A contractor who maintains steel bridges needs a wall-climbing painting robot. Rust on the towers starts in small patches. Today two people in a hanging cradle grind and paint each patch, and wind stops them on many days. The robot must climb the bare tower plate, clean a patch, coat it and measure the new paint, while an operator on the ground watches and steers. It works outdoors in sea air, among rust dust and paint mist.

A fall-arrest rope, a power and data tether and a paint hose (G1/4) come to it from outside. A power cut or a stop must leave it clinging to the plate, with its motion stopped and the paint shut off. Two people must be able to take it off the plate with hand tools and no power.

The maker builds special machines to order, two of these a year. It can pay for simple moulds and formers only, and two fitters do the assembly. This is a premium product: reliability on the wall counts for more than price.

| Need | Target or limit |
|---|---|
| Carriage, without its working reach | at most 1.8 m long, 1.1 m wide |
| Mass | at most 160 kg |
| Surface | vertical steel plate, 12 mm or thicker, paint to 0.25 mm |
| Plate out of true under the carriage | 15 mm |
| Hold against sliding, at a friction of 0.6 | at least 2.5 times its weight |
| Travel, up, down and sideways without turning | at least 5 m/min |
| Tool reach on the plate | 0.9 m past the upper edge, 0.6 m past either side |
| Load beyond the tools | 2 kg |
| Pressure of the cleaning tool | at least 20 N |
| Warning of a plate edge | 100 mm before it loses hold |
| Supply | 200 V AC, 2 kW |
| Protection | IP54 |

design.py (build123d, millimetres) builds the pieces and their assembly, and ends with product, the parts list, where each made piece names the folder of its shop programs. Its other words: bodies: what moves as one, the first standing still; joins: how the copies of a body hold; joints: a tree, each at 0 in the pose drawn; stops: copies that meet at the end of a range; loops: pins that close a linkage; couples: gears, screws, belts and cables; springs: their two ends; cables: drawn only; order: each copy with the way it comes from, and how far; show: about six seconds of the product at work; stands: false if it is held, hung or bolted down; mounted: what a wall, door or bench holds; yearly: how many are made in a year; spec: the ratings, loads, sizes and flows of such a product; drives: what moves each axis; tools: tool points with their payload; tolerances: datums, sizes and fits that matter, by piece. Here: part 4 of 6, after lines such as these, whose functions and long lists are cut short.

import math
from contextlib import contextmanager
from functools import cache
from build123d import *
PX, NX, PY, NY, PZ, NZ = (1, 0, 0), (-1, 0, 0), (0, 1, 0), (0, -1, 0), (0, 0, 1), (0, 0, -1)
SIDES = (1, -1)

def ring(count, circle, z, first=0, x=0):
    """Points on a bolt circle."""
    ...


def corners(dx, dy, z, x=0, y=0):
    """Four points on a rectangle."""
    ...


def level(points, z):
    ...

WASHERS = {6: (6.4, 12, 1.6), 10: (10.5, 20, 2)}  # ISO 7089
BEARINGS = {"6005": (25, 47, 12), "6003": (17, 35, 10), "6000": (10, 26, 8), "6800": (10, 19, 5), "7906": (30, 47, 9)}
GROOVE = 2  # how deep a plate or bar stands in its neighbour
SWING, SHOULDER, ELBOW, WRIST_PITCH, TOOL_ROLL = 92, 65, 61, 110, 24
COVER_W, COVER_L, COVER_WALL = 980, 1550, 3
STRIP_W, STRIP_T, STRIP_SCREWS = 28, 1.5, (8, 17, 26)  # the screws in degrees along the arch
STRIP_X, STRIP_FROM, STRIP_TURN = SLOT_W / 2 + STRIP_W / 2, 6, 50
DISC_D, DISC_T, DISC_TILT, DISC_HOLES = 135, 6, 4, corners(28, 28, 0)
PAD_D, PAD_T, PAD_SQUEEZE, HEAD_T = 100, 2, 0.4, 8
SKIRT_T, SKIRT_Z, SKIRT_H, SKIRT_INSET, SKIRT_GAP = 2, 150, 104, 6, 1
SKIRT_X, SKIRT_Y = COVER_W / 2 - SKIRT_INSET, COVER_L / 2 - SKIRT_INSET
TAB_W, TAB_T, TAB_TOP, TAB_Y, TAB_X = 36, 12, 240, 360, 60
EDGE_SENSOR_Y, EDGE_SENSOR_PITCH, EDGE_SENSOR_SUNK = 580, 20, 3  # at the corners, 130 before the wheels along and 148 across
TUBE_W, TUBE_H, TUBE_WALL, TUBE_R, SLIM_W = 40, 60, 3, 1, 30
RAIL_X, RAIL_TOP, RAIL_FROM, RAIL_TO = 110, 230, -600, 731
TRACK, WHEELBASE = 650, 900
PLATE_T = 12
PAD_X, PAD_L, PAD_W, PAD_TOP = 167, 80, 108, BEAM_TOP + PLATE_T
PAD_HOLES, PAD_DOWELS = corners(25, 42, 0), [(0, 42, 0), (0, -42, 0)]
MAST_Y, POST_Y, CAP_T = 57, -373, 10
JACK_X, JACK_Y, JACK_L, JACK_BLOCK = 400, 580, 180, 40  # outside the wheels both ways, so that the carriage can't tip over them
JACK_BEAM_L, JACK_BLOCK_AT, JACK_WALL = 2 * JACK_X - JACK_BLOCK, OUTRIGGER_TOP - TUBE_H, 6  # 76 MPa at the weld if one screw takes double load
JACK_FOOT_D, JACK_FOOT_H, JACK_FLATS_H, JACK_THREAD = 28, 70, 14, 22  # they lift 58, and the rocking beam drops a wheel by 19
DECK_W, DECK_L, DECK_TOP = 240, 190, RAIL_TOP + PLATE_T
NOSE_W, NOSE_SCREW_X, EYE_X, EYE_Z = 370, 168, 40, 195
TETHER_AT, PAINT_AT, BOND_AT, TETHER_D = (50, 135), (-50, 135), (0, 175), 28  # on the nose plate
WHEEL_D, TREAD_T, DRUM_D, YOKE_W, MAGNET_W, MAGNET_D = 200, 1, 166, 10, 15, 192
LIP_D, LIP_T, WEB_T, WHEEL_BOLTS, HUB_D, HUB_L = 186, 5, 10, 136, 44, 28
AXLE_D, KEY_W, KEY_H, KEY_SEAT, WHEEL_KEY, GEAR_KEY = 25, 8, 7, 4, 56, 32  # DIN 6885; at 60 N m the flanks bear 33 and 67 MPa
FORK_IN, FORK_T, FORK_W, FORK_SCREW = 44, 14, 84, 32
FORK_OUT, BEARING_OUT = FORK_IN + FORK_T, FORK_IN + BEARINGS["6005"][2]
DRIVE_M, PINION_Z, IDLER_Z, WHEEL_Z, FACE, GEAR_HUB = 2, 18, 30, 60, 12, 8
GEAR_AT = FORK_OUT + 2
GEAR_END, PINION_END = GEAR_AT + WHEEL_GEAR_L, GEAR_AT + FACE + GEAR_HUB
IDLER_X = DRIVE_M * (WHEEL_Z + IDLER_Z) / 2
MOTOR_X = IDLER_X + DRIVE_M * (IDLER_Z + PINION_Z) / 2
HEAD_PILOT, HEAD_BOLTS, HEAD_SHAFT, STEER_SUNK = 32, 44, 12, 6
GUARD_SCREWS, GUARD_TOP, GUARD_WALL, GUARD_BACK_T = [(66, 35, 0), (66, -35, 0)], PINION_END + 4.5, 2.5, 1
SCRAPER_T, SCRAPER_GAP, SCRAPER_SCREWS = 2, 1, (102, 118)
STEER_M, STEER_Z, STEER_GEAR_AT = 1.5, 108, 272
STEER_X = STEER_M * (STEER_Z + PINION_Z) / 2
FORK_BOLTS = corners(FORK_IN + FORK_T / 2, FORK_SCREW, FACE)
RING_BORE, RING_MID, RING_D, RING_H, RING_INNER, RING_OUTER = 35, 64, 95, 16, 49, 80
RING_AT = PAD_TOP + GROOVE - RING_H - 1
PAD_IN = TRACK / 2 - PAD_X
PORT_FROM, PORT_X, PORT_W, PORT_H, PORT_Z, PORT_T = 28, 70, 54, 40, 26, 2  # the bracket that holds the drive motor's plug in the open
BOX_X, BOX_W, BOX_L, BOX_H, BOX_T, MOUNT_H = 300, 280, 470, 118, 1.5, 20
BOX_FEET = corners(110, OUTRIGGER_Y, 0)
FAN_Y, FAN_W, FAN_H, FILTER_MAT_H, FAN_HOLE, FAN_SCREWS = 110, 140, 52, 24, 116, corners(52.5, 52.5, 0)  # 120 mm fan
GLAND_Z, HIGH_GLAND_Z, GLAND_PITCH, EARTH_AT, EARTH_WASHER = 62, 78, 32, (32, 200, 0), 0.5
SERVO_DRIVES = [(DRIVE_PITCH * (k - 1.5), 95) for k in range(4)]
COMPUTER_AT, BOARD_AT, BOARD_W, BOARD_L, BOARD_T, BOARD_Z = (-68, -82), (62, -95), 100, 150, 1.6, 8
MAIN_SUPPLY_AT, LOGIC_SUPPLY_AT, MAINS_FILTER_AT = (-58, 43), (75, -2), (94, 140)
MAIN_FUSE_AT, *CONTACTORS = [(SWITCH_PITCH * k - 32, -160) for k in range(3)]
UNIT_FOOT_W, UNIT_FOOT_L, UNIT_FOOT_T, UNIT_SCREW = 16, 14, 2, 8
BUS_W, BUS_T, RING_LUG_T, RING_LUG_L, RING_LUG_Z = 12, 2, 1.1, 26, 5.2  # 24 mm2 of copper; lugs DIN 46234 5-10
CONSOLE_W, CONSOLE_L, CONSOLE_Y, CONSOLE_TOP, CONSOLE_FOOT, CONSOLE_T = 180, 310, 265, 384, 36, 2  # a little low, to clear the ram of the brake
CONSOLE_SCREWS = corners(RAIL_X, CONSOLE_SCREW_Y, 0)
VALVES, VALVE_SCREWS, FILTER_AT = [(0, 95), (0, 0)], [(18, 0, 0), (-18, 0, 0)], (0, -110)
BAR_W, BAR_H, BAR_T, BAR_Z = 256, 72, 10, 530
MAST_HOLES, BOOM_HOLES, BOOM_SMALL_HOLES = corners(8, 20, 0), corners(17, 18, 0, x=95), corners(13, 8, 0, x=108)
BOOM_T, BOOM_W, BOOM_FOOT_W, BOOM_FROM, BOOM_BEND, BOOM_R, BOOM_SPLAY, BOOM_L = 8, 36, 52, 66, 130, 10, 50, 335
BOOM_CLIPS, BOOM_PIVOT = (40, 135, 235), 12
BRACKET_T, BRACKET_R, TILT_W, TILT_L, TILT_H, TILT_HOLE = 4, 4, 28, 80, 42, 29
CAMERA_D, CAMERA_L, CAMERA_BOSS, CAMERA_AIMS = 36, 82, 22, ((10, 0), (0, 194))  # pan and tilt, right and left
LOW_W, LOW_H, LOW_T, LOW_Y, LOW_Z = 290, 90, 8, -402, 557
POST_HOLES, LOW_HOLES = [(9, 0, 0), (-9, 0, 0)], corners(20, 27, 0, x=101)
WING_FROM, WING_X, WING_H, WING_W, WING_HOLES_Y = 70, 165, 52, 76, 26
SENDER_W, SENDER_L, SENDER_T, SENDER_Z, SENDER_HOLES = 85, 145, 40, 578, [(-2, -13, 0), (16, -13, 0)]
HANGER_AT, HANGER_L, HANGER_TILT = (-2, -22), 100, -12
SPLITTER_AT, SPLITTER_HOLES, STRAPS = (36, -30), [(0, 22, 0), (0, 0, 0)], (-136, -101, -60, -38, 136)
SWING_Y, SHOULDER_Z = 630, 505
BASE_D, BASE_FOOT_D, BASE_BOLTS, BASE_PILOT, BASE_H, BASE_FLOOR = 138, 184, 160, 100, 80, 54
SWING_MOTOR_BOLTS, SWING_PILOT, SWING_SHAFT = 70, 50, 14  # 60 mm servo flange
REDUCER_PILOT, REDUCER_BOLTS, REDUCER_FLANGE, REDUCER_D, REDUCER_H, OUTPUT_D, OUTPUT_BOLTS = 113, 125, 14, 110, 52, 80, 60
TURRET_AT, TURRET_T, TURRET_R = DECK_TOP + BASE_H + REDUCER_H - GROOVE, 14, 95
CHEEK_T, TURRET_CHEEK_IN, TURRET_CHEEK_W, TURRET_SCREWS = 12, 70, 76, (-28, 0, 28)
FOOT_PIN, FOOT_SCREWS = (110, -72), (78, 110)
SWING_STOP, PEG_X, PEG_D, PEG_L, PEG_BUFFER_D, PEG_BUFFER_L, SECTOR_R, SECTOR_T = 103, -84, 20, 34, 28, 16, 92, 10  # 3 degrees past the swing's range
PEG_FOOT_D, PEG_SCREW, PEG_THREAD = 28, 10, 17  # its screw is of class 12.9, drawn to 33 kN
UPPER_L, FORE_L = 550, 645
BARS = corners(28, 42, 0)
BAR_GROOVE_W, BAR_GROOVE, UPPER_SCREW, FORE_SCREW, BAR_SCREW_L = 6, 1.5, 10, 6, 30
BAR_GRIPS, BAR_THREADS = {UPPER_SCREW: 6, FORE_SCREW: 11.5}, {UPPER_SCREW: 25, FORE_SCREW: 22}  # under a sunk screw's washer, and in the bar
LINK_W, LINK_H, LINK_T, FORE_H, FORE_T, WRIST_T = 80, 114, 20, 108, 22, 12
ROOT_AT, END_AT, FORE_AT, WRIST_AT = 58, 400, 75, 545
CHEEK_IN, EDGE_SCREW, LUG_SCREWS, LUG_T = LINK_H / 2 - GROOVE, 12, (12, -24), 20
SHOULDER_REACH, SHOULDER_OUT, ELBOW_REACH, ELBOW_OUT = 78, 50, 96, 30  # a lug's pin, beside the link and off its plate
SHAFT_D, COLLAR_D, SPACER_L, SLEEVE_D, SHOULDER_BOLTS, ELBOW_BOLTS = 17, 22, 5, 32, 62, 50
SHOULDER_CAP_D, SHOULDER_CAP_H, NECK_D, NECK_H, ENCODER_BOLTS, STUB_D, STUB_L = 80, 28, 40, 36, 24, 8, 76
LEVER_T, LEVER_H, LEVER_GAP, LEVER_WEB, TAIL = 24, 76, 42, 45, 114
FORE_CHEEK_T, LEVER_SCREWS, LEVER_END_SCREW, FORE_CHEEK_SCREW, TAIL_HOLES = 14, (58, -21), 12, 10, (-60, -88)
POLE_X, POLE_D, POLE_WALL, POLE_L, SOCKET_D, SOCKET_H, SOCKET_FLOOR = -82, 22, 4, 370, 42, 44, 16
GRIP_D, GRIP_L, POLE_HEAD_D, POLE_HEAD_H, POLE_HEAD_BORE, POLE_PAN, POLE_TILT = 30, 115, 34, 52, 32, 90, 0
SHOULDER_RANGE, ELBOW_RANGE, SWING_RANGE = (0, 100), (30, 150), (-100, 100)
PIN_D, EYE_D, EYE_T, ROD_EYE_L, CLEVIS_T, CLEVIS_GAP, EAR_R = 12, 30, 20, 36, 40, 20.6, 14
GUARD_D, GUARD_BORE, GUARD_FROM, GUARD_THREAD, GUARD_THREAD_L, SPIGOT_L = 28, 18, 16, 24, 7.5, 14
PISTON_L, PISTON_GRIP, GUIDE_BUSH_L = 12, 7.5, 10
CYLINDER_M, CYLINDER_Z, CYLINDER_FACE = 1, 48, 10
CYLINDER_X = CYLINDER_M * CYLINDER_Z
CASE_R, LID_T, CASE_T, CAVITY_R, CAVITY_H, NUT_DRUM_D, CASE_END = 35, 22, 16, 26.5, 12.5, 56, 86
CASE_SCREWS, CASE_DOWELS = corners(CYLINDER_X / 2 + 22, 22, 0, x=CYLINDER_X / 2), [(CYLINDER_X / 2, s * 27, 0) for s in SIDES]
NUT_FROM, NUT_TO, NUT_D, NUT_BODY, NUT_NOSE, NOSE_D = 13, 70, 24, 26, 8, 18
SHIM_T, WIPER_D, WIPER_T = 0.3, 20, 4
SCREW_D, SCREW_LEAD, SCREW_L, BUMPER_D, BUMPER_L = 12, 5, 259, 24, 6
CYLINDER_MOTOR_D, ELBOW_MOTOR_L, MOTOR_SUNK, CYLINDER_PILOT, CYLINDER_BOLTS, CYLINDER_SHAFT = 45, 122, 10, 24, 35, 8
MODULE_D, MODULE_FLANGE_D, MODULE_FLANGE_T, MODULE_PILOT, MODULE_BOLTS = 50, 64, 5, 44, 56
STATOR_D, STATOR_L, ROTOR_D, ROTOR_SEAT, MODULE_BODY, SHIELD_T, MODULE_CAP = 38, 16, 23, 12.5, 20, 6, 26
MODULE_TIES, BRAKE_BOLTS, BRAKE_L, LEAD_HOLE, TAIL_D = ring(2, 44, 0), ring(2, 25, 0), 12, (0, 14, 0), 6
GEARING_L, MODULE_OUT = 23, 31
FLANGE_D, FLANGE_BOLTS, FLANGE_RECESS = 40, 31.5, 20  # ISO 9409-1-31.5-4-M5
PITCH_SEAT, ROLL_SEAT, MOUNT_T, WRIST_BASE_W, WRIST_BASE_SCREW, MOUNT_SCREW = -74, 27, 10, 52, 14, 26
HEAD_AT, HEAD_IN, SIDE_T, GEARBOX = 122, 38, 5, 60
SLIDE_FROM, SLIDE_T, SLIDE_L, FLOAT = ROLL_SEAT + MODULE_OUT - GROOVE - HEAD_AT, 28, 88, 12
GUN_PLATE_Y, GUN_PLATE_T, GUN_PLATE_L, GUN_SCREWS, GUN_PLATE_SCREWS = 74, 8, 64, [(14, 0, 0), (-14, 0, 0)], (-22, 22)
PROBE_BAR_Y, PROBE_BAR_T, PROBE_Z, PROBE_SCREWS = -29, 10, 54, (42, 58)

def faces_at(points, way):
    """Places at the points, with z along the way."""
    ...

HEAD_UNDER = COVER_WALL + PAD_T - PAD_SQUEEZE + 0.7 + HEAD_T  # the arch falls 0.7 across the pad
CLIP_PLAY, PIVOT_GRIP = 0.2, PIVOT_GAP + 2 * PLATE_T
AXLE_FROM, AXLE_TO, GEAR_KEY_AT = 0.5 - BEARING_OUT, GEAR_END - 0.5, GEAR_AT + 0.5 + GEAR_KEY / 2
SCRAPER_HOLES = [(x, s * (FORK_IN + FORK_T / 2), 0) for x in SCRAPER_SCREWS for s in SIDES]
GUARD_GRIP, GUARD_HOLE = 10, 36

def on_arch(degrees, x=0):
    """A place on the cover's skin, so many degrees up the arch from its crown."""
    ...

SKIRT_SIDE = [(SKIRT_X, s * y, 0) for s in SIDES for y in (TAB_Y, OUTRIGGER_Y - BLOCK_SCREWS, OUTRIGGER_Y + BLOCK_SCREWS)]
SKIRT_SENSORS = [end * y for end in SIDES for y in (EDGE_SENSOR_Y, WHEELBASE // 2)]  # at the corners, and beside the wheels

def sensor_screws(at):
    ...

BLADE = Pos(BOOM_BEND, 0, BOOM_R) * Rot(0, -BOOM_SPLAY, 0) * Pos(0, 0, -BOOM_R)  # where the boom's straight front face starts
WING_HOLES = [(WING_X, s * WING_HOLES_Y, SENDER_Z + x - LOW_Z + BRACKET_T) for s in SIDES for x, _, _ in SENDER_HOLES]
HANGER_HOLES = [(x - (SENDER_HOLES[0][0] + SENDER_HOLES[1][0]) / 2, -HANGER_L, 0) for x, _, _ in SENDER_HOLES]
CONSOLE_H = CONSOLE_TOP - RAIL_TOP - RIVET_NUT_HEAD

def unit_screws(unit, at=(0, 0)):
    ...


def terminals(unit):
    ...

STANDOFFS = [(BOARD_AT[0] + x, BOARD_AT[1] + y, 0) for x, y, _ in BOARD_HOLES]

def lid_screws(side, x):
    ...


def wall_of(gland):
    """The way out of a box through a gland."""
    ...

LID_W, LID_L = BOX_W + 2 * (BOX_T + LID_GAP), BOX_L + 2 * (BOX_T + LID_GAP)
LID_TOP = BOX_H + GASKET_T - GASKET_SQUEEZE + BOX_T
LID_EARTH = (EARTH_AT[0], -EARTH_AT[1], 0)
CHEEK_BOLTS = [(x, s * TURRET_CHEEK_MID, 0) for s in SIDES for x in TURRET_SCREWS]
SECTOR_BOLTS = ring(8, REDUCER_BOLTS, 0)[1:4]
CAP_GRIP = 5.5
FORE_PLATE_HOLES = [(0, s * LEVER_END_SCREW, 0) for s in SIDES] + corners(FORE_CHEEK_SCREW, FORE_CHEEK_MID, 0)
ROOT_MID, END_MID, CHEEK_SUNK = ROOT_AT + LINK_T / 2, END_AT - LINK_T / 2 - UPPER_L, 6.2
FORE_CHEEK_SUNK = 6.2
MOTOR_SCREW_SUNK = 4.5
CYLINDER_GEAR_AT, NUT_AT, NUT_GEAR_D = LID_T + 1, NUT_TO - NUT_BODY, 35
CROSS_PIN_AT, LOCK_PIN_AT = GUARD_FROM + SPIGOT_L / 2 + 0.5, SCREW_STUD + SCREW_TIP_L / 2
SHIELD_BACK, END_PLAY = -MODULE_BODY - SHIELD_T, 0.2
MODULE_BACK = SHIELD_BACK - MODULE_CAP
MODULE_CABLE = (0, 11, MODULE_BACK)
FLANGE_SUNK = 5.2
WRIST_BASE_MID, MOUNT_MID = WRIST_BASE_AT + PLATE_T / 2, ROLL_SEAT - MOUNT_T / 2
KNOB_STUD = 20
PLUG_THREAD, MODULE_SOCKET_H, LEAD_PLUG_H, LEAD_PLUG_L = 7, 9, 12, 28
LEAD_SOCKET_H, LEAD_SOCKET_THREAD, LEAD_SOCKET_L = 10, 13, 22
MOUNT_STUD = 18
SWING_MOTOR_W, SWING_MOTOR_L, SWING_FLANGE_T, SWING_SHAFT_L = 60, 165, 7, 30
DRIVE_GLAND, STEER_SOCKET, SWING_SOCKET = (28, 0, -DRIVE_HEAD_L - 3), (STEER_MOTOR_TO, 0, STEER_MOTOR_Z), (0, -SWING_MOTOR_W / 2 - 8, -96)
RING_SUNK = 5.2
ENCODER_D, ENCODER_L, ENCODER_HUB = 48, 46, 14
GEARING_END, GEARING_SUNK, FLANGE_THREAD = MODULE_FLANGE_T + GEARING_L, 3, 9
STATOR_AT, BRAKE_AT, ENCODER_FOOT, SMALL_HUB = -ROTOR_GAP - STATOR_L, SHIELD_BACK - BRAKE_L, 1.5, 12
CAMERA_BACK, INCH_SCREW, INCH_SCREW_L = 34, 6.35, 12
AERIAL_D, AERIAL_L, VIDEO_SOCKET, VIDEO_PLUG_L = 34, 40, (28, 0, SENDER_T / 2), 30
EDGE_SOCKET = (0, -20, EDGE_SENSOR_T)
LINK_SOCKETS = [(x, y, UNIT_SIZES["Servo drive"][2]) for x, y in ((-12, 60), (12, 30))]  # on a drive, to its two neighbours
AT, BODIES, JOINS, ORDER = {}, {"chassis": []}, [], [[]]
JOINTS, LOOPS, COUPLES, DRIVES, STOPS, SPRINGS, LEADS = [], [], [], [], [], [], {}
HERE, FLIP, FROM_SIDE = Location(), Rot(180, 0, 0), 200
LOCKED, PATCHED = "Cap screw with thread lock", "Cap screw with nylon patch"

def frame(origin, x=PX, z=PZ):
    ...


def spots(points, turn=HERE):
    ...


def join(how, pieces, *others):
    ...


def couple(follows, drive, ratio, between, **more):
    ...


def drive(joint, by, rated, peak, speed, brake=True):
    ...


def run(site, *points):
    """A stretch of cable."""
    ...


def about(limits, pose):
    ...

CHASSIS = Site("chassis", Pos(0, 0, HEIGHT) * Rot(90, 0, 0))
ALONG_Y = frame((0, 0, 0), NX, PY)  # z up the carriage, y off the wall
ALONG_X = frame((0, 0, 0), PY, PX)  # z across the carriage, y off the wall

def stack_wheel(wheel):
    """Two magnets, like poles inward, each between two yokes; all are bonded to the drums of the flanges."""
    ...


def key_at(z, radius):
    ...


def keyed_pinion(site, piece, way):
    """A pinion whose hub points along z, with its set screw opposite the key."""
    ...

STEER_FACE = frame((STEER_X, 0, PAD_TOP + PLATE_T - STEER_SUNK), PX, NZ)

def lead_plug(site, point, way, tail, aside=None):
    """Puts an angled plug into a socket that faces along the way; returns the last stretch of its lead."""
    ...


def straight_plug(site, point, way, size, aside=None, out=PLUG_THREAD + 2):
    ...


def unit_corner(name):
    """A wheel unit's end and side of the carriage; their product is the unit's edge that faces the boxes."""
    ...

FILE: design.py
def wheel_unit(site, name):
    front = math.prod(unit_corner(name))
    bracket = site * Pos(0, 0, PAD_TOP + PLATE_T) * Rot(0, 0, 90 * front)
    port = bracket * frame((PORT_X - PORT_T, 0, PORT_Z), PY, NX)
    fork = site.joint(f"{name} steering", f"{name} fork", range=[-90, 90])
    axle = fork * frame((0, 0, WHEEL_D / 2), PZ, PX)
    wheel = axle.joint(f"{name} wheel", f"{name} wheel")
    idler = (axle * Pos(IDLER_X, 0, GEAR_AT)).joint(f"{name} idler", f"{name} idler")
    motor = axle * Pos(MOTOR_X, 0, FORK_IN)
    output = motor.joint(f"{name} drive pinion", f"{name} drive pinion")
    steer = (site * Pos(STEER_X, 0, STEER_GEAR_AT)).joint(f"{name} steering pinion", f"{name} steering pinion") * Rot(0, 0, 180 / PINION_Z)
    with site.group(f"{name} wheel unit", PZ, 320):
        stack_wheel(wheel)
        with wheel.group(f"{name} axle", PZ, 100):
            shaft = wheel.put("Axle")
            join("press", wheel.put("Wheel key", PX, 10, key_at(0, AXLE_D / 2 - KEY_SEAT)), shaft)
        for side in (HERE, FLIP):
            (wheel * side).put("Axle spacer", PZ, 70, Pos(0, 0, HUB_L))
        for piece, side in (("Drive plate", HERE), ("Idle plate", FLIP)):
            cheek = axle * side * Pos(0, 0, FORK_IN)
            with cheek.group(f"{name} {piece.lower()}", PZ, 160):
                plate = cheek.put(piece)
                join("press", cheek.bearing("6005", wheel.body, NZ)[0], plate)
                if piece == "Drive plate":
                    join("press", cheek.put("Idler pin", PZ, 15, Pos(IDLER_X, 0, FORK_T)), plate)
                    driver = motor.unit([("Drive motor", fork.body), ("Drive motor shaft", output.body)], NZ)
                    motor.screws(4, 20, ring(4, HEAD_BOLTS, FORK_T - 4.5, 45))
        comb = axle * frame((0, FORK_W / 2, 0), PX, PY)
        comb.put("Scraper")
        comb.screws(4, 10, level(SCRAPER_HOLES, SCRAPER_T), kind="Button screw")
        wheel.put("Gear spacer", at=Pos(0, 0, BEARING_OUT))
        axle.put("Guard back", at=Pos(0, 0, FORK_OUT))
        join("press", wheel.put("Gear key", PX, 10, key_at(GEAR_KEY_AT, AXLE_D / 2 - KEY_SEAT)), shaft)
        gear = wheel.put("Wheel gear", at=Pos(0, 0, GEAR_AT))
        for end in (wheel * Pos(0, 0, GEAR_END), wheel * FLIP * Pos(0, 0, BEARING_OUT)):
            end.put("Axle washer")
            end.screws(8, 20, [(0, 0, 4)], kind=LOCKED)
        with idler.group(f"{name} idler"):
            between = idler.put("Idler gear", at=Rot(0, 0, 180 / IDLER_Z))
            join("press", idler.put("Idler bush"), between)
        idler.on(fork.body).put("Clip 10", NX, 20, Pos(0, 0, FACE + CLIP_PLAY + 0.025))
        first = keyed_pinion(output * Pos(0, 0, GEAR_AT - FORK_IN), "Drive pinion", PZ)
        axle.put("Gear guard", at=Pos(0, 0, FORK_OUT + GUARD_BACK_T))
        axle.screws(4, 20, level(GUARD_SCREWS, FORK_OUT + GUARD_GRIP))
        crown = fork.put("Steering gear", at=Pos(0, 0, STEER_GEAR_AT))
        fork.screws(6, 25, level(FORK_BOLTS, STEER_GEAR_AT + FACE))
        (site * Pos(0, 0, RING_AT)).unit([("Slewing ring outer", site.body), ("Slewing ring inner", fork.body)])
        fork.screws(5, 20, ring(6, RING_INNER, RING_AT + RING_H - RING_SUNK))
        top = site * STEER_FACE
        with site.group(f"{name} steering plate", PZ, 60):
            site.put("Steering plate", at=Pos(0, 0, PAD_TOP))
            turner = top.unit([("Steering motor", site.body), ("Steering motor shaft", steer.body, Rot(0, 0, -180 / PINION_Z))], NZ, 50)
            top.screws(4, 16, ring(4, HEAD_BOLTS, PLATE_T - STEER_SUNK, 45))
            small = keyed_pinion(steer, "Steering pinion", NZ)
        with bracket.group(f"{name} socket"):
            bracket.put("Socket bracket")
            port.put("Lead socket", PZ, 25)
            port.put("Gland nut", NZ, 25, Pos(0, 0, -PORT_T) * FLIP)
        seats = ring(6, RING_OUTER, 0, -30)
        bracket.screws(5, 20, level(seats[:2], PORT_T) + seats[2:])
    site.screws(8, 25, [(PAD_IN + x, y, PAD_TOP + PLATE_T) for x, y, _ in PAD_HOLES])
    LEADS[f"{name} steering"] = lead_plug(top, STEER_SOCKET, PX, NZ)
    LEADS[f"{name} wheel"] = run(port, *[(0, 0, -LEAD_SOCKET_L - z) for z in (10, 0)])
    # The motor's own lead rises through the ring and takes the steering's twist in a loop of 380.
    loop = run(bracket, *[(x, y * front, z) for x, y, z in ((-12, -24, 12), (-36, -62, 17), (-78, -80, 18), (-116, -54, 18), (-106, -14, 21), (-62, 0, 25))])
    rising = run(motor, *[Vector(DRIVE_GLAND) + Vector(PX) * x for x in (0, 26)])
    LEADS[f"{name} motor"] = rising + loop + straight_plug(port, (0, 0, LEAD_SOCKET_H), PZ, 12)
    couple(f"{name} idler", f"{name} wheel", -WHEEL_Z / IDLER_Z, [between, gear])
    couple(f"{name} drive pinion", f"{name} idler", -IDLER_Z / PINION_Z, [first, between])
    couple(f"{name} steering pinion", f"{name} steering", -STEER_Z / PINION_Z, [small, crown])
    drive(f"{name} wheel", driver, 60, 120, 60)
    drive(f"{name} steering", turner, 40, 80, 15)
    return site


# ---------------------------------------------------------------- boxes, console and fittings
def glands(box, points):
    for way in (PY, NY, NX):
        wall, inward = [p for p in points if wall_of(p) == way], -Vector(way)
        if wall:
            box.put_all("Cable gland", faces_at(wall, way), way, 12)
            box.put_all("Gland nut", faces_at([Vector(p) + inward * BOX_T for p in wall], inward), inward, 10)


def earth_stud(site, sheet):
    join("press", site.put("Earth stud", NZ, 15), sheet)
    site.put("Earth washer", PZ, 15, Pos(0, 0, BOX_T))
    site.put("Nut M4", PZ, 15, Pos(0, 0, BOX_T + EARTH_WASHER))


def pole(unit, at, k):
    """The top of a unit's k-th terminal, in its box."""
    return Vector(*at, BOX_T) + Vector(terminals(unit)[k])


def bus_work(box, strip, rows, lugs):
    """A copper strip over each row of terminals, ring lugs {core: (terminal, heading)}, and a screw in every terminal."""
    box.put_all(strip, spots([row[0] for row in rows]), PZ, 70)
    bridged = sum(rows, [])
    seats = [p + Vector(PZ) * BUS_T for p in bridged if p not in [at for at, _ in lugs.values()]]
    for core, (at, heading) in lugs.items():
        seat = at + Vector(PZ) * BUS_T * (at in bridged)
        lug_site = box * Pos(seat) * Rot(0, 0, heading)
        lug_site.put("Ring lug", PZ, 80)
        LEADS[core] = run(lug_site, *[(RING_LUG_L + x, 0, RING_LUG_Z) for x in (8, 0)])
        seats.append(seat + Vector(PZ) * RING_LUG_T)
    box.screws(5, 10, seats)


def wire_power_box(box):
    fuse, first, second = ([pole(unit, at, k) for k in (0, 1)] for unit, at in zip(("Main fuse", "Contactor", "Contactor"), (MAIN_FUSE_AT, *CONTACTORS)))
    plus, minus = (pole("Main supply", MAIN_SUPPLY_AT, k) for k in (0, 1))
    lugs = {"supply plus": (plus, -90), "supply minus": (minus, -90), "fuse": (fuse[1], 135), "contactor": (second[0], -45)}
    bus_work(box, "Bus link", [[fuse[0], first[0]], [first[1], second[1]]], lugs)


def wire_control_box(box):
    plus, minus = ([pole("Servo drive", at, k) for at in SERVO_DRIVES] for k in (0, 1))
    bus_work(box, "Bus bar", [plus, minus], {"drives plus": (plus[0], -90), "drives minus": (minus[0], -90)})
    for number, at in enumerate(SERVO_DRIVES, 1):
        for side, socket in zip(("left", "right"), LINK_SOCKETS):
            LEADS[f"drive {number} {side}"] = lead_plug(box * Pos(*at, BOX_T), socket, PZ, NY)


def electric_box(box, piece, units, gland_points, wire):
    box.put_all("Rubber mount", spots(level(BOX_FEET, -MOUNT_H)), PZ, MOUNT_STUD + 2)
    with box.group(piece.lower(), PZ, 30):
        tray_copy = box.put(piece)
        beads = [box.copy("Corner sealant", Pos(i * (BOX_W / 2 - BOX_T), j * (BOX_L / 2 - BOX_T), 0) * Rot(0, 0, turn))
                 for i, j, turn in ((-1, -1, 0), (1, -1, 90), (1, 1, 180), (-1, 1, 270))]
        ORDER[-1].append({"put": beads, "in_place": "poured"})
        join("glue", beads, tray_copy)
        earth_stud(box * Pos(EARTH_AT), tray_copy)
        for s in SIDES:
            nuts = box.put_all("Clinch nut", faces_at(lid_screws(s, BOX_W / 2 - BOX_T), (-s, 0, 0)), (-s, 0, 0), 5)
            join("press", nuts, tray_copy)
        feet = [p for unit, at in units for p in unit_screws(unit, at)]
        join("press", box.put_all("Clinch nut", faces_at(feet, NZ), NZ, 5), tray_copy)
        glands(box, gland_points)
        if piece == "Control box":
            join("press", box.put_all("Standoff", spots(STANDOFFS), NZ, 10), tray_copy)
            box.put("Interface board", PZ, 120, Pos(*BOARD_AT, BOARD_Z))
            box.screws(3, 6, level(STANDOFFS, BOARD_Z + BOARD_T))
        box.step([box.copy(unit, Pos(*at, BOX_T)) for unit, at in units], PZ, 120)
        box.screws(4, 8, level(feet, BOX_T + UNIT_FOOT_T))
        wire(box)
    box.screws(6, 10, level(BOX_FEET, BOX_T))
    lid = box * Pos(0, 0, LID_TOP) * FLIP
    with box.group(f"{piece.lower()} lid"):
        lid_copy = lid.put("Box lid")
        join("glue", lid.put("Lid gasket", at=Pos(0, 0, BOX_T)), lid_copy)
        earth_stud(lid * Pos(LID_EARTH), lid_copy)
        for hood, y in (("Filter fan", -FAN_Y), ("Exit filter", FAN_Y)):
            vent = box * Pos(0, y, LID_TOP)
            vent.put(hood)
            vent.screws(4, 8, level(FAN_SCREWS, -BOX_T), NZ)
    for s in SIDES:
        box.screws(4, 6, lid_screws(s, LID_W / 2), (s, 0, 0))


def paint_console(site):
    top = site * Pos(0, 0, CONSOLE_H)
    with site.group("console"):
        site.put("Console")
        top.put_all("Paint valve", spots([(*at, 0) for at in VALVES]))
        top.screws(4, 8, [(x + dx, y + dy, -CONSOLE_T) for x, y in VALVES for dx, dy, _ in VALVE_SCREWS], NZ)
        top.put("Paint filter", NZ, 20, Pos(*FILTER_AT, -CONSOLE_T) * FLIP)
        top.put("Gland nut", PZ, 20, Pos(*FILTER_AT))
    site.screws(6, 16, level(CONSOLE_SCREWS, CONSOLE_T))


def jacks_and_eyes(site):
    # The jacks are turned by hand only to take the robot off the wall; they count as part of the chassis, parked
    for at in corners(JACK_X, JACK_Y, JACK_BLOCK_AT):
        jack = site * Pos(at)
        bolt = jack.put("Jack bolt", PZ, 90, Pos(0, 0, JACK_L - JACK_THREAD))
        join("glue", jack.put("Jack foot", NZ, JACK_THREAD + 2, Pos(0, 0, -JACK_FOOT_H)), bolt)  # thread lock
    site.put_all("Rope eye", spots([(s * EYE_X, RAIL_TO + PLATE_T, EYE_Z) for s in SIDES], ALONG_Y), PY, 30)
    site.put_all("Eye nut", faces_at([(s * EYE_X, RAIL_TO, EYE_Z) for s in SIDES], NY), NY, 20)


NOSE = CHASSIS * Pos(0, RAIL_TO, 0) * ALONG_Y


def inlets(nose):
    """The tether and the paint hose plug in between the ropes and the wall, from outside."""
    for piece, nut, at in (("Tether socket", "Socket nut", TETHER_AT), ("Paint inlet", "Gland nut", PAINT_AT)):
        nose.put(piece, PZ, 45, Pos(*at, PLATE_T))
        nose.put(nut, NZ, 32, Pos(*at) * FLIP)
    nose.put("Earth washer", NZ, 10, Pos(*BOND_AT) * FLIP)
    nose.screws(4, 8, [(*BOND_AT, -EARTH_WASHER)], NZ)


SKIRTS = [CHASSIS * Pos(0, 0, SKIRT_Z) * Rot(0, turn, 0) for turn in (0, 180)]
EDGE_SENSORS = [CHASSIS * frame((s * (SKIRT_X - SKIRT_T), at, SKIRT_Z), (0, -s, 0), (-s, 0, 0)) for s in SIDES for at in SKIRT_SENSORS]


def jack_beam_sensors():
    """In line with the wheels, 154 before them; they go on first, as the wheels then cover their screws."""
    for s, side in zip(SIDES, ("right", "left")):
        for end in SIDES:
            sensor = CHASSIS * frame((s * TRACK / 2, end * (JACK_Y + SLIM_W / 2), SKIRT_Z), (-end, 0, 0), (0, end, 0))
            sensor.put("Edge sensor", PZ, 20)
            sensor.screws(4, 35, [(i * EDGE_SENSOR_PITCH / 2, 0, EDGE_SENSOR_SUNK - SLIM_W) for i in SIDES], NZ, sunk=EDGE_SENSOR_SUNK)
            LEADS[f"{side} beam {end}"] = lead_plug(sensor, EDGE_SOCKET, PZ, PY)


def skirt(half, sensors, name):
    with half.group(name, PX, 60):
        half.put("Skirt")
        for sensor, at in zip(sensors, SKIRT_SENSORS):
            sensor.put("Edge sensor", PZ, 20)
            half.screws(4, 10, sensor_screws(at), PX, "Button screw")
            LEADS[f"{name} {at}"] = lead_plug(sensor, EDGE_SOCKET, PZ, PY)
    half.screws(6, 12, [p for p in SKIRT_SIDE if abs(p[1]) != TAB_Y], PX, "Button screw")
    half.put("Nose spacer", PX, 40, Pos(NOSE_SCREW_X, RAIL_TO + PLATE_T, 0) * ALONG_Y)
    half.screws(6, 35, [(NOSE_SCREW_X, SKIRT_Y, 0)], PY, "Button screw")


def cover(site):
    disc = site * on_arch(-DISC_TILT)
    disc.put("Cover pad", at=Pos(0, 0, HEAD_T - HEAD_UNDER))
    tabs = [Rot(0, 0, turn) * Pos(SKIRT_X - SKIRT_T, s * TAB_Y, 0) for turn in (0, 180) for s in SIDES]
    tabs += [Rot(0, 0, -90) * Pos(SKIRT_Y - SKIRT_T, s * TAB_X, 0) for s in SIDES]
    with site.group("cover", PZ, 450):
        shell = site.put("Cover")
        for tab in tabs:
            join("glue", (site * tab).put("Cover tab", NX, 20), shell)
        site.put_all("Slot strip", spots([(s * STRIP_X, 0, 0) for s in SIDES]), (0, 1, 1))
        for angle in STRIP_SCREWS:
            arch = site * on_arch(angle)
            arch.screws(4, 12, [(s * STRIP_X, 0, STRIP_T) for s in SIDES], PZ, "Button screw")
            arch.put_all("Lock nut M4", spots([(s * STRIP_X, 0, -COVER_WALL) for s in SIDES], FLIP), NZ, 10)
    for tab in tabs:
        (site * tab).screws(6, 12, [(SKIRT_T, 0, SKIRT_Z)], PX, "Button screw")
    disc.put("Round plate")
    disc.screws(5, 20, level(DISC_HOLES, DISC_T), kind=PATCHED)


# ---------------------------------------------------------------- cameras and transmitters
def camera(site, name, tilt, way=PZ):
    """A bracket on z = 0 that pans about z, and its camera, which looks along y before it is tilted."""
    foot = site * frame((TILT_L, 0, TILT_HOLE), PY, PX) * Rot(0, 0, tilt)
    with site.group(name, way):
        site.put("Camera bracket")
        foot.put("Camera", PZ, 20)
        foot.put("Camera screw", NZ, INCH_SCREW_L + 2, Pos(0, 0, -BRACKET_T) * FLIP)
    return foot


CAMERAS, BOOMS = [], []  # each camera is aimed by hand and clamped; its pan and tilt are no joints here


def crossbar(bar):
    with bar.group("crossbar"):
        bar.put("Crossbar")
        for side, turn, (pan, tilt) in zip(("right", "left"), (0, 180), CAMERA_AIMS):
            boom = bar * Rot(0, 0, turn)
            boom.put("Boom", NZ, 20)
            boom.screws(5, 16, level(BOOM_HOLES, BAR_T))
            boom.screws(3, 16, level(BOOM_SMALL_HOLES, BAR_T), kind="Button screw")
            blade = boom * BLADE
            blade.screws(4, 6, [(x, 0, 0) for x in BOOM_CLIPS], PZ, "Button screw")
            tip = blade * Pos(BOOM_L - BOOM_PIVOT, 0, 0)
            CAMERAS.append(camera(tip * Rot(0, 0, pan), f"{side} camera", tilt))
            tip.put("Clamping knob", NZ, KNOB_STUD + 2, Pos(0, 0, -BOOM_T) * FLIP)
            tip.put("Nut M5", PZ, 12, Pos(0, 0, BRACKET_T))
            BOOMS.append(blade)
    bar.screws(5, 20, level(MAST_HOLES, BAR_T))


LOW = CHASSIS * Pos(0, LOW_Y, LOW_Z)
HANGER = LOW * Pos(*HANGER_AT, LOW_T) * Rot(0, 0, HANGER_TILT)
SENDER_TOP = -WING_HOLES_Y - SENDER_HOLES[0][1]
SENDERS = [LOW * frame((x, SENDER_TOP, SENDER_Z - LOW_Z), PZ, NX) for x in (WING_X + SENDER_T, -WING_X)]
SENDERS.append(HANGER * Pos(Vector(HANGER_HOLES[0]) - Vector(SENDER_HOLES[0])) * Pos(0, 0, BRACKET_T))


def lower_bracket(low):
    with low.group("lower bracket"):
        plate = low.put("Lower bracket")
        low.put("Power splitter", at=Pos(*SPLITTER_AT, LOW_T))
        (low * Pos(*SPLITTER_AT)).screws(4, 16, SPLITTER_HOLES, NZ)
        for sender, turn, s in zip(SENDERS, (0, 180), SIDES):
            wing = low * Rot(0, 0, turn) * Pos(0, 0, -BRACKET_T)
            with wing.group(f"transmitter {len(AT.get('Transmitter', [])) + 1}", NZ, 60):
                wing.put("Transmitter bracket")
                sender.put("Transmitter", (0, 0, -s), 20)
                wing.screws(4, 12, [(x - BRACKET_T, y, z) for x, y, z in WING_HOLES if y * s < 0], NX)
            wing.screws(4, 12, level(LOW_HOLES, LOW_T + BRACKET_T))
        with HANGER.group("transmitter 3"):
            HANGER.put("Hanger")
            SENDERS[2].put("Transmitter")
            HANGER.screws(4, 12, HANGER_HOLES, NZ)
        HANGER.screws(5, 10, [(0, 0, BRACKET_T)])
        join("glue", low.put("Video coupler", PY, 20, Pos(0, LOW_H / 2, LOW_T / 2)), plate)
        straps = [low.copy("Strap", Pos(x, 0, 0)) for x in STRAPS]
        ORDER[-1].append({"put": straps, "in_place": "wound"})
        join("tie", straps, plate)
    low.screws(5, 16, [(x, POST_Y - LOW_Y, LOW_T) for x, _, _ in POST_HOLES])
    for k, sender in enumerate(SENDERS, 1):
        join("press", sender.put("Video plug", PY, 10, faces_at([VIDEO_SOCKET], PY)[0]), f"Transmitter-{k}")


# ---------------------------------------------------------------- the arm's frames
BASE = CHASSIS * Pos(0, SWING_Y, DECK_TOP)
TURRET = (CHASSIS * Pos(0, SWING_Y, 0) * Rot(0, 0, 90 + SWING)).joint("swing", "turret", range=about(SWING_RANGE, SWING))
YOKE = TURRET * Pos(0, 0, SHOULDER_Z) * Rot(90, 0, 0)
UPPER = YOKE.joint("shoulder", "upper arm", range=about(SHOULDER_RANGE, SHOULDER)) * Rot(0, 0, SHOULDER)
KNEE = UPPER * Pos(UPPER_L, 0, 0)
FORE = KNEE.joint("elbow", "forearm", range=about(ELBOW_RANGE, ELBOW)) * Rot(0, 0, ELBOW - 180)
WRIST = (FORE * Pos(FORE_L, 0, 0)).joint("wrist roll", "wrist", axis=PX, range=[-90, 90])
HAND = WRIST.joint("wrist pitch", "tool mount", range=about((-120, 120), WRIST_PITCH)) * Rot(0, 0, WRIST_PITCH)
SLIDE = (HAND * Pos(HEAD_AT, 0, 0) * Rot(0, 90, 0)).joint("tool roll", "slide block", range=about((-180, 180), TOOL_ROLL)) * Rot(0, 0, 90 + TOOL_ROLL)
HEAD = SLIDE.joint("tool slide", "head", "slide", PX, range=[-FLOAT, FLOAT])
SPINDLE = (HEAD * ALONG_X).joint("spindle", "spindle")


def outward(x, way):
    """A plate's frame on a link: z out of its face along the link, y along the hinge."""
    return frame((x, 0, 0), (0, way, 0), (way, 0, 0))


ROOT_PLATE, END_PLATE = UPPER * outward(ROOT_AT, -1), UPPER * outward(END_AT, 1)
FORE_PLATE, WRIST_PLATE = FORE * outward(FORE_AT, -1), FORE * outward(WRIST_AT, 1)


# ---------------------------------------------------------------- arm base and turret
def arm_base():
    rotor = BASE.joint("swing rotor", "swing rotor")
    face, top = BASE * Pos(0, 0, BASE_FLOOR), BASE * Pos(0, 0, BASE_H)
    with BASE.group("arm base", PZ, 120):
        BASE.put("Arm base")
        motor = face.unit([("Swing motor", "chassis"), ("Swing motor shaft", rotor.body)], NZ, 90)
        face.screws(5, 16, ring(4, SWING_MOTOR_BOLTS, -SWING_FLANGE_T, 45), NZ)
        _, spline, generator = top.unit([("Swing reducer", "chassis"), ("Swing flexspline", "turret", Rot(0, 0, 90 + SWING)), ("Swing wave generator", rotor.body)])
        join("glue", generator, motor[1])  # on its key
        top.screws(6, 25, level([p for p in ring(8, REDUCER_BOLTS, 0) if p not in SECTOR_BOLTS], REDUCER_FLANGE))
    BASE.screws(8, 25, ring(8, BASE_BOLTS, PLATE_T, 22.5))
    top.put("Swing stop", at=Pos(0, 0, REDUCER_FLANGE))
    top.screws(6, 35, level(SECTOR_BOLTS, REDUCER_FLANGE + SECTOR_T))
    LEADS["swing"] = straight_plug(face, SWING_SOCKET, NY, 23, NZ, 50)
    couple("swing rotor", "swing", -160, [generator, spline], unit=True)
    drive("swing", motor, 200, 260, 30)


def bearing_cheek(site, piece, inner):
    cheek = site.put(piece)
    outer_ring, inner_ring = (site * Pos(0, 0, CHEEK_T - BEARINGS["6003"][2])).bearing("6003", inner)
    join("press", outer_ring, cheek)
    join("glue", site.on(inner).put("Bearing spacer", NZ, 10, Pos(0, 0, GROOVE - SPACER_L)), inner_ring)  # holds it until the shaft is in


def turret():
    plate = TURRET * Pos(0, 0, TURRET_AT)
    with TURRET.group("turret"):
        plate.put("Turret plate")
        for side, turn in (("upper", 0), ("lower", 180)):
            with TURRET.group(f"{side} turret cheek"):
                bearing_cheek(YOKE * Rot(0, turn, 0) * Pos(0, 0, TURRET_CHEEK_IN), "Turret cheek", "upper arm")
        plate.screws(6, 25, CHEEK_BOLTS, NZ)
        YOKE.put("Foot clevis", PY, at=Pos(*FOOT_PIN))
        plate.screws(8, 25, [(x, 0, 0) for x in FOOT_SCREWS], NZ)
        peg = plate.put("Stop peg", NZ, at=Pos(PEG_X, 0, 0))
        plate.put(f"Washer M{PEG_SCREW}", PZ, 15, Pos(PEG_X, 0, TURRET_T))
        plate.screws(PEG_SCREW, BAR_SCREW_L, [(PEG_X, 0, TURRET_T + WASHERS[PEG_SCREW][2])], kind=LOCKED)
        join("glue", plate.put("Peg buffer", NZ, at=Pos(PEG_X, 0, -PEG_L)), peg)
    plate.screws(8, 25, ring(8, OUTPUT_BOLTS, TURRET_T, 22.5))

# ---------------------------------------------------------------- links
def link_shaft(link, cheeks, piece, span, caps, bolts):
    """Runs the shaft through a link's hub, clamps the stack and closes both bearings."""
    shaft = link.put(piece, NZ, 2 * span + 10)
    link.put("Shaft washer", at=Pos(0, 0, span))
    link.screws(6, 16, [(0, 0, span + 3)], kind=LOCKED)
    link.screws(6, 8, [(0, -SHAFT_D / 2 - 8, 0)], NY, "Set screw")
    for cap, side in zip(caps, (HERE, FLIP)):
        face = cheeks * side * Pos(0, 0, span)
        if cap == "Encoder housing":
            neck = face * Pos(0, 0, SHOULDER_CAP_H + NECK_H)
            with face.group("shoulder encoder", PZ, 90):
                face.put(cap)
                hub_place = neck.place.inverse() * (link * side).place * Pos(0, 0, span + SHOULDER_CAP_H + NECK_H)
                join("glue", neck.unit([("Shoulder encoder", cheeks.body), ("Shoulder encoder hub", link.body, hub_place)])[1], shaft)
                neck.screws(3, 10, ring(3, ENCODER_BOLTS, -4), NZ)
            LEADS["shoulder encoder"] = lead_plug(neck, (0, 0, ENCODER_L), PZ, PX)
        else:
            face.put(cap)
        face.screws(4, 16, ring(4, bolts, CAP_GRIP, 45), sunk=SHOULDER_CAP_H + (NECK_H + ENCODER_L) * (cap == "Encoder housing"))


def bar_screws(plate, size, z):
    """A locked screw of class 12.9 on a washer, in each bar's end."""
    plate.put_all(f"Washer M{size}", spots(level(BARS, z)), PZ, 15)
    plate.screws(size, BAR_SCREW_L, level(BARS, z + WASHERS[size][2]), kind=LOCKED)


def cage(site, plate, bar, thickness, screw):
    """Four bars in the pockets of a plate."""
    site.put(plate)
    site.put_all(bar, spots(level(BARS, GROOVE - thickness), FLIP), NZ, 20)
    bar_screws(site, screw, GROOVE + BAR_GRIPS[screw] - thickness)


def upper_arm():
    with UPPER.group("upper arm", PX, 150):
        cage(ROOT_PLATE, "Link plate", "Upper bar", LINK_T, UPPER_SCREW)
        END_PLATE.put("Link plate")
        bar_screws(END_PLATE, UPPER_SCREW, GROOVE + BAR_GRIPS[UPPER_SCREW] - LINK_T)
        for plate, piece in ((ROOT_PLATE, "Elbow lug"), (END_PLATE, "Shoulder lug")):
            plate.put(piece)
            plate.screws(8, 35, [(x, 0, LUG_T) for x in LUG_SCREWS])
        for side, piece in ((HERE, "Notched cheek"), (FLIP, "Elbow cheek")):
            root, end = UPPER * side * Pos(0, 0, CHEEK_IN), KNEE * side * Pos(0, 0, CHEEK_IN)
            if side is FLIP:
                UPPER.put("Shoulder sleeve", NZ, 20)
            root.put("Root cheek")
            root.screws(6, 16, [(ROOT_MID, s * EDGE_SCREW, CHEEK_T - CHEEK_SUNK) for s in SIDES], kind=LOCKED)
            with end.group(piece.lower()):
                bearing_cheek(end, piece, "forearm")
            end.screws(6, 16, [(END_MID, s * EDGE_SCREW, CHEEK_T - CHEEK_SUNK) for s in SIDES], kind=LOCKED)


def forearm():
    with KNEE.group("forearm", PX, 250):
        cage(FORE_PLATE, "Forearm plate", "Forearm bar", FORE_T, FORE_SCREW)
        with FORE.group("elbow lever", NX, 30):
            lever = FORE.put("Elbow lever")
            for side in (HERE, FLIP):
                cheek = FORE * side * Pos(0, 0, LEVER_H / 2)
                cheek.put("Forearm cheek")
                cheek.screws(6, 20, [(x, 0, FORE_CHEEK_T - FORE_CHEEK_SUNK) for x in LEVER_SCREWS])
            join("glue", FORE.put("Elbow drum", PY, 50), lever)  # on a mandrel, in line with the lever's bores
        FORE_PLATE.screws(6, 35, level(FORE_PLATE_HOLES, -FORE_T), NZ)
        WRIST_PLATE.put("Wrist plate")
        bar_screws(WRIST_PLATE, FORE_SCREW, 0)


POLE = FORE * Pos(POLE_X, 0, LEVER_H / 2)
POLE_TOP = SOCKET_FLOOR + POLE_L + POLE_HEAD_H - POLE_HEAD_BORE


def camera_pole():
    POLE.put("Pole socket")
    POLE.screws(6, 20, [(0, 0, SOCKET_FLOOR - 7)])
    head = POLE * Pos(0, 0, POLE_TOP - POLE_HEAD_H)
    with POLE.group("camera pole"):
        tube_copy = POLE.put("Pole", at=Pos(0, 0, SOCKET_FLOOR))
        join("glue", POLE.put("Pole grip", NZ, 160, Pos(0, 0, SOCKET_H)), tube_copy)
        head.put("Pole head")
        head.screws(6, 6, [(0, -POLE_D / 2 - 6, 12)], NY, "Set screw")
        top = POLE * Pos(0, 0, POLE_TOP + BRACKET_T) * Rot(0, 0, POLE_PAN)
        CAMERAS.append(camera(top * FLIP, "pole camera", POLE_TILT, NZ))
        top.screws(5, 16, [(0, 0, 0)])
    POLE.screws(6, 10, [(0, -POLE_D / 2 - 10, SOCKET_H - 12)], NY, "Set screw")


# ---------------------------------------------------------------- electric cylinders
def clevis(site, piece, grip):
    """A headed pin from below, and its clip."""
    site.put(piece, NZ, grip + 8)
    site.put("Clip 10", NX, 20, Pos(0, 0, grip / 2 + CLIP_PLAY + 0.025))


def cylinder(name, foot, tip, lid_at, motor_way, motor_length, comes_from):
    """Between the pins at foot and tip; motor_way is where the motor lies, in the frame of the eyes (y along the pins)."""
    reach = (foot.place.inverse() * tip.place).position
    barrel = foot.joint(f"{name} cylinder", f"{name} cylinder")
    eye_site = barrel * frame((0, 0, 0), Vector(PZ).cross(reach), reach)
    tube_site = eye_site * frame((0, 0, 0), motor_way)
    case = tube_site * Pos(0, 0, lid_at)
    rod = eye_site.joint(f"{name} screw", f"{name} screw", "slide") * Pos(0, 0, reach.length)
    end = rod * Pos(0, 0, -ROD_EYE_L)
    nut = case.joint(f"{name} nut", f"{name} nut")
    face = case * Pos(CYLINDER_X, 0, MOTOR_SUNK)
    output = face.joint(f"{name} motor", f"{name} motor") * Rot(0, 0, 180 / CYLINDER_Z)
    with foot.group(f"{name} cylinder", comes_from, 150):
        lid = case.put("Cylinder lid")
        motor = face.unit([(f"{name.capitalize()} motor", case.body), (f"{name.capitalize()} motor shaft", output.body, Rot(0, 0, 180 / CYLINDER_Z))], NZ)
        face.screws(4, 16, ring(4, CYLINDER_BOLTS, LID_T - MOTOR_SUNK - MOTOR_SCREW_SUNK, 45))
        join("press", case.put_all("Dowel 4x20", spots(level(CASE_DOWELS, LID_T - 10))), lid)
        with case.group(f"{name} screw", PZ, 200):
            gear = nut.put("Nut gear")
            # Both bearings are pressed onto the bare gear by their inner rings, face to face; lid, shim and case preload the outer rings.
            for z, way in ((NUT_FROM, NZ), (NUT_TO - BEARINGS["7906"][2], PZ)):
                join("press", (case * Pos(0, 0, z)).bearing("7906", nut.body, way)[1], gear)
            ball_nut, screw = nut.unit([("Ball nut", nut.body), ("Ball screw", rod.body, nut.place.inverse() * end.place)], PZ, 220)
            nut.screws(4, 5, [(NUT_D / 2 + 5, 0, NUT_AT + 8)], PX, "Set screw")
            end.put("Guide piston", NZ, 20, Pos(0, 0, -SCREW_L))
            end.screws(4, 12, [(0, 0, -SCREW_L - PISTON_GRIP)], NZ, LOCKED)
        # The motor gear's teeth overhang the lid's bearing, so it comes in afterwards, between the two bearings.
        small = (output * Pos(0, 0, CYLINDER_GEAR_AT - MOTOR_SUNK)).put_from_side("Motor gear", CYLINDER_FACE + 2, case.way(PX))
        join("glue", small, motor[1])
        case.put("Bearing shim", PZ, 220, Pos(0, 0, NUT_TO))
        housing = case.put("Cylinder case", PZ, 260)
        case.screws(4, 35, CASE_SCREWS, NZ)
        join("press", case.put("Guide bush", PZ, 220, Pos(0, 0, CASE_END - WIPER_T - GUIDE_BUSH_L)), housing)
        join("glue", case.put("Screw wiper", PZ, 220, Pos(0, 0, CASE_END - WIPER_T)), housing)
        bumper = end.put("Cylinder bumper", PZ, 30, Pos(0, 0, -BUMPER_L))
        join("glue", bumper, screw)
        rod_eye = rod.put("Rod eye", PZ, 22, FLIP)
        join("press", end.put("Lock pin", PY, 25, Pos(0, -EYE_T / 2, LOCK_PIN_AT) * ALONG_Y), rod_eye, screw)
        join("press", rod.put("Eye bearing", NY, 25, ALONG_Y), rod_eye)
        guard = tube_site.put(f"{name.capitalize()} tube", NZ, 200)
        with eye_site.group(f"{name} tube eye", NZ, 20):
            join("press", eye_site.put("Tube eye"), eye_site.put("Eye bearing", PY, 25, ALONG_Y))
        join("press", eye_site.put("Cross pin", PX, 30, frame((-GUARD_D / 2, 0, CROSS_PIN_AT), PY, PX)), guard)
    LEADS[name] = lead_plug(face, (0, 0, -motor_length), NZ, PX, PX)
    for male, female in ((screw, rod_eye), (guard, lid)):
        join("glue", male, female)  # thread lock
    LOOPS.append({"between": [rod.body, tip.body], "at": tip.point(), "axis": tip.way()})
    couple(f"{name} nut", f"{name} screw", -360 / SCREW_LEAD, [ball_nut, screw], unit=True)
    couple(f"{name} motor", f"{name} nut", -1, [small, gear])
    return face, motor


SHOULDER_FOOT, SHOULDER_TIP = YOKE * Pos(*FOOT_PIN), UPPER * Pos(END_AT + SHOULDER_OUT, -SHOULDER_REACH)
ELBOW_FOOT, ELBOW_TIP = FORE * Pos(-TAIL, 0, 0), UPPER * Pos(ROOT_AT - ELBOW_OUT, ELBOW_REACH)


# ---------------------------------------------------------------- wrist
def wrist_module(seat, flange, joint, speed):
    """Builds a module and screws it to its seat; flange is the same place on the body that it turns."""
    rotor = seat.joint(f"{joint} rotor", f"{joint} rotor")
    wide = BEARINGS["6800"][2]
    with seat.group(f"{joint} module", PZ, 60):
        housing = seat.put("Module housing")
        stator = seat.put("Wrist stator", NZ, 25, Pos(0, 0, STATOR_AT))
        join("glue", stator, housing)
        with seat.group(f"{joint} rotor", NZ, 45):
            shaft = rotor.put("Rotor shaft")
            magnets = rotor.put("Wrist rotor", PZ, 40, Pos(0, 0, STATOR_AT))
            join("glue", magnets, shaft)
            front, back = seat.bearing("6800", rotor.body, PZ, 20), (seat * Pos(0, 0, -MODULE_BODY - wide)).bearing("6800", rotor.body, NZ, 30)
            join("glue", [front[1], back[1]], shaft)
        join("press", front[0], housing)
        shield = seat.put("Module shield", NZ, 30)
        join("press", [back[0], seat.put("Lead bush", NZ, 12, Pos(0, LEAD_HOLE[1], SHIELD_BACK))], shield)
        for fixed, moving in (("Wrist brake", "Brake hub"), ("Wrist encoder", "Encoder disc")):
            join("glue", seat.unit([(fixed, seat.body), (moving, rotor.body)], NZ, 25)[1], shaft)
        seat.screws(3, 20, level(BRAKE_BOLTS, BRAKE_AT - ENCODER_FOOT), NZ)
        with seat.group(f"{joint} cap", NZ, 30):
            seat.put("Module cap")
            seat.put("Module socket", NZ, 8, Pos(MODULE_CABLE) * FLIP)
        seat.screws(3, 40, level(MODULE_TIES, MODULE_BACK), NZ)
        parts = [("Wrist reducer", seat.body), ("Wrist flexspline", flange.body, seat.place.inverse() * flange.place), ("Wrist wave generator", rotor.body)]
        _, spline, generator = seat.unit(parts, PZ, 20)
        join("glue", generator, shaft)  # on its flat
    seat.screws(3, 35, ring(6, MODULE_BOLTS, GEARING_END - GEARING_SUNK))
    LEADS[joint] = lead_plug(seat, Vector(MODULE_CABLE) - Vector(PZ) * MODULE_SOCKET_H, NZ, PY)
    couple(f"{joint} rotor", joint, -100, [generator, spline], unit=True)
    drive(joint, [stator, magnets], 10, 20, speed)
    return flange * Pos(0, 0, MODULE_OUT - GROOVE)


def flange_screws(plate):
    plate.screws(5, 12, ring(4, FLANGE_BOLTS, PLATE_T - FLANGE_SUNK, 45))


PITCH_MODULE, ROLL_MODULE = WRIST * Pos(0, 0, PITCH_SEAT), HAND * outward(ROLL_SEAT, 1)


def wrist():
    base = wrist_module(WRIST_PLATE, WRIST_PLATE.on("wrist"), "wrist roll", 60)
    base.put("Wrist base")
    flange_screws(base)
    PITCH_MODULE.put("Wrist cheek", NZ)
    PITCH_MODULE.screws(5, 20, [(WRIST_BASE_MID, s * WRIST_BASE_SCREW, -MOUNT_T) for s in SIDES], NZ)
    cheek = wrist_module(PITCH_MODULE, HAND * Pos(0, 0, PITCH_SEAT), "wrist pitch", 60)
    with cheek.group("tool mount"):
        cheek.put("Tool cheek")
        ROLL_MODULE.put("Tool mount", PY, 20)
        cheek.screws(4, 16, [(MOUNT_MID, s * MOUNT_SCREW, 4.5) for s in SIDES], NZ)
    flange_screws(cheek)
    return wrist_module(ROLL_MODULE, SLIDE * Pos(0, 0, ROLL_SEAT - HEAD_AT), "tool roll", 90)


# ---------------------------------------------------------------- tool head
GUN = HEAD * frame((0, GUN_PLATE_Y, 0), PX, PY)
PROBE = HEAD * frame((0, PROBE_BAR_Y, 0), PX, NY)
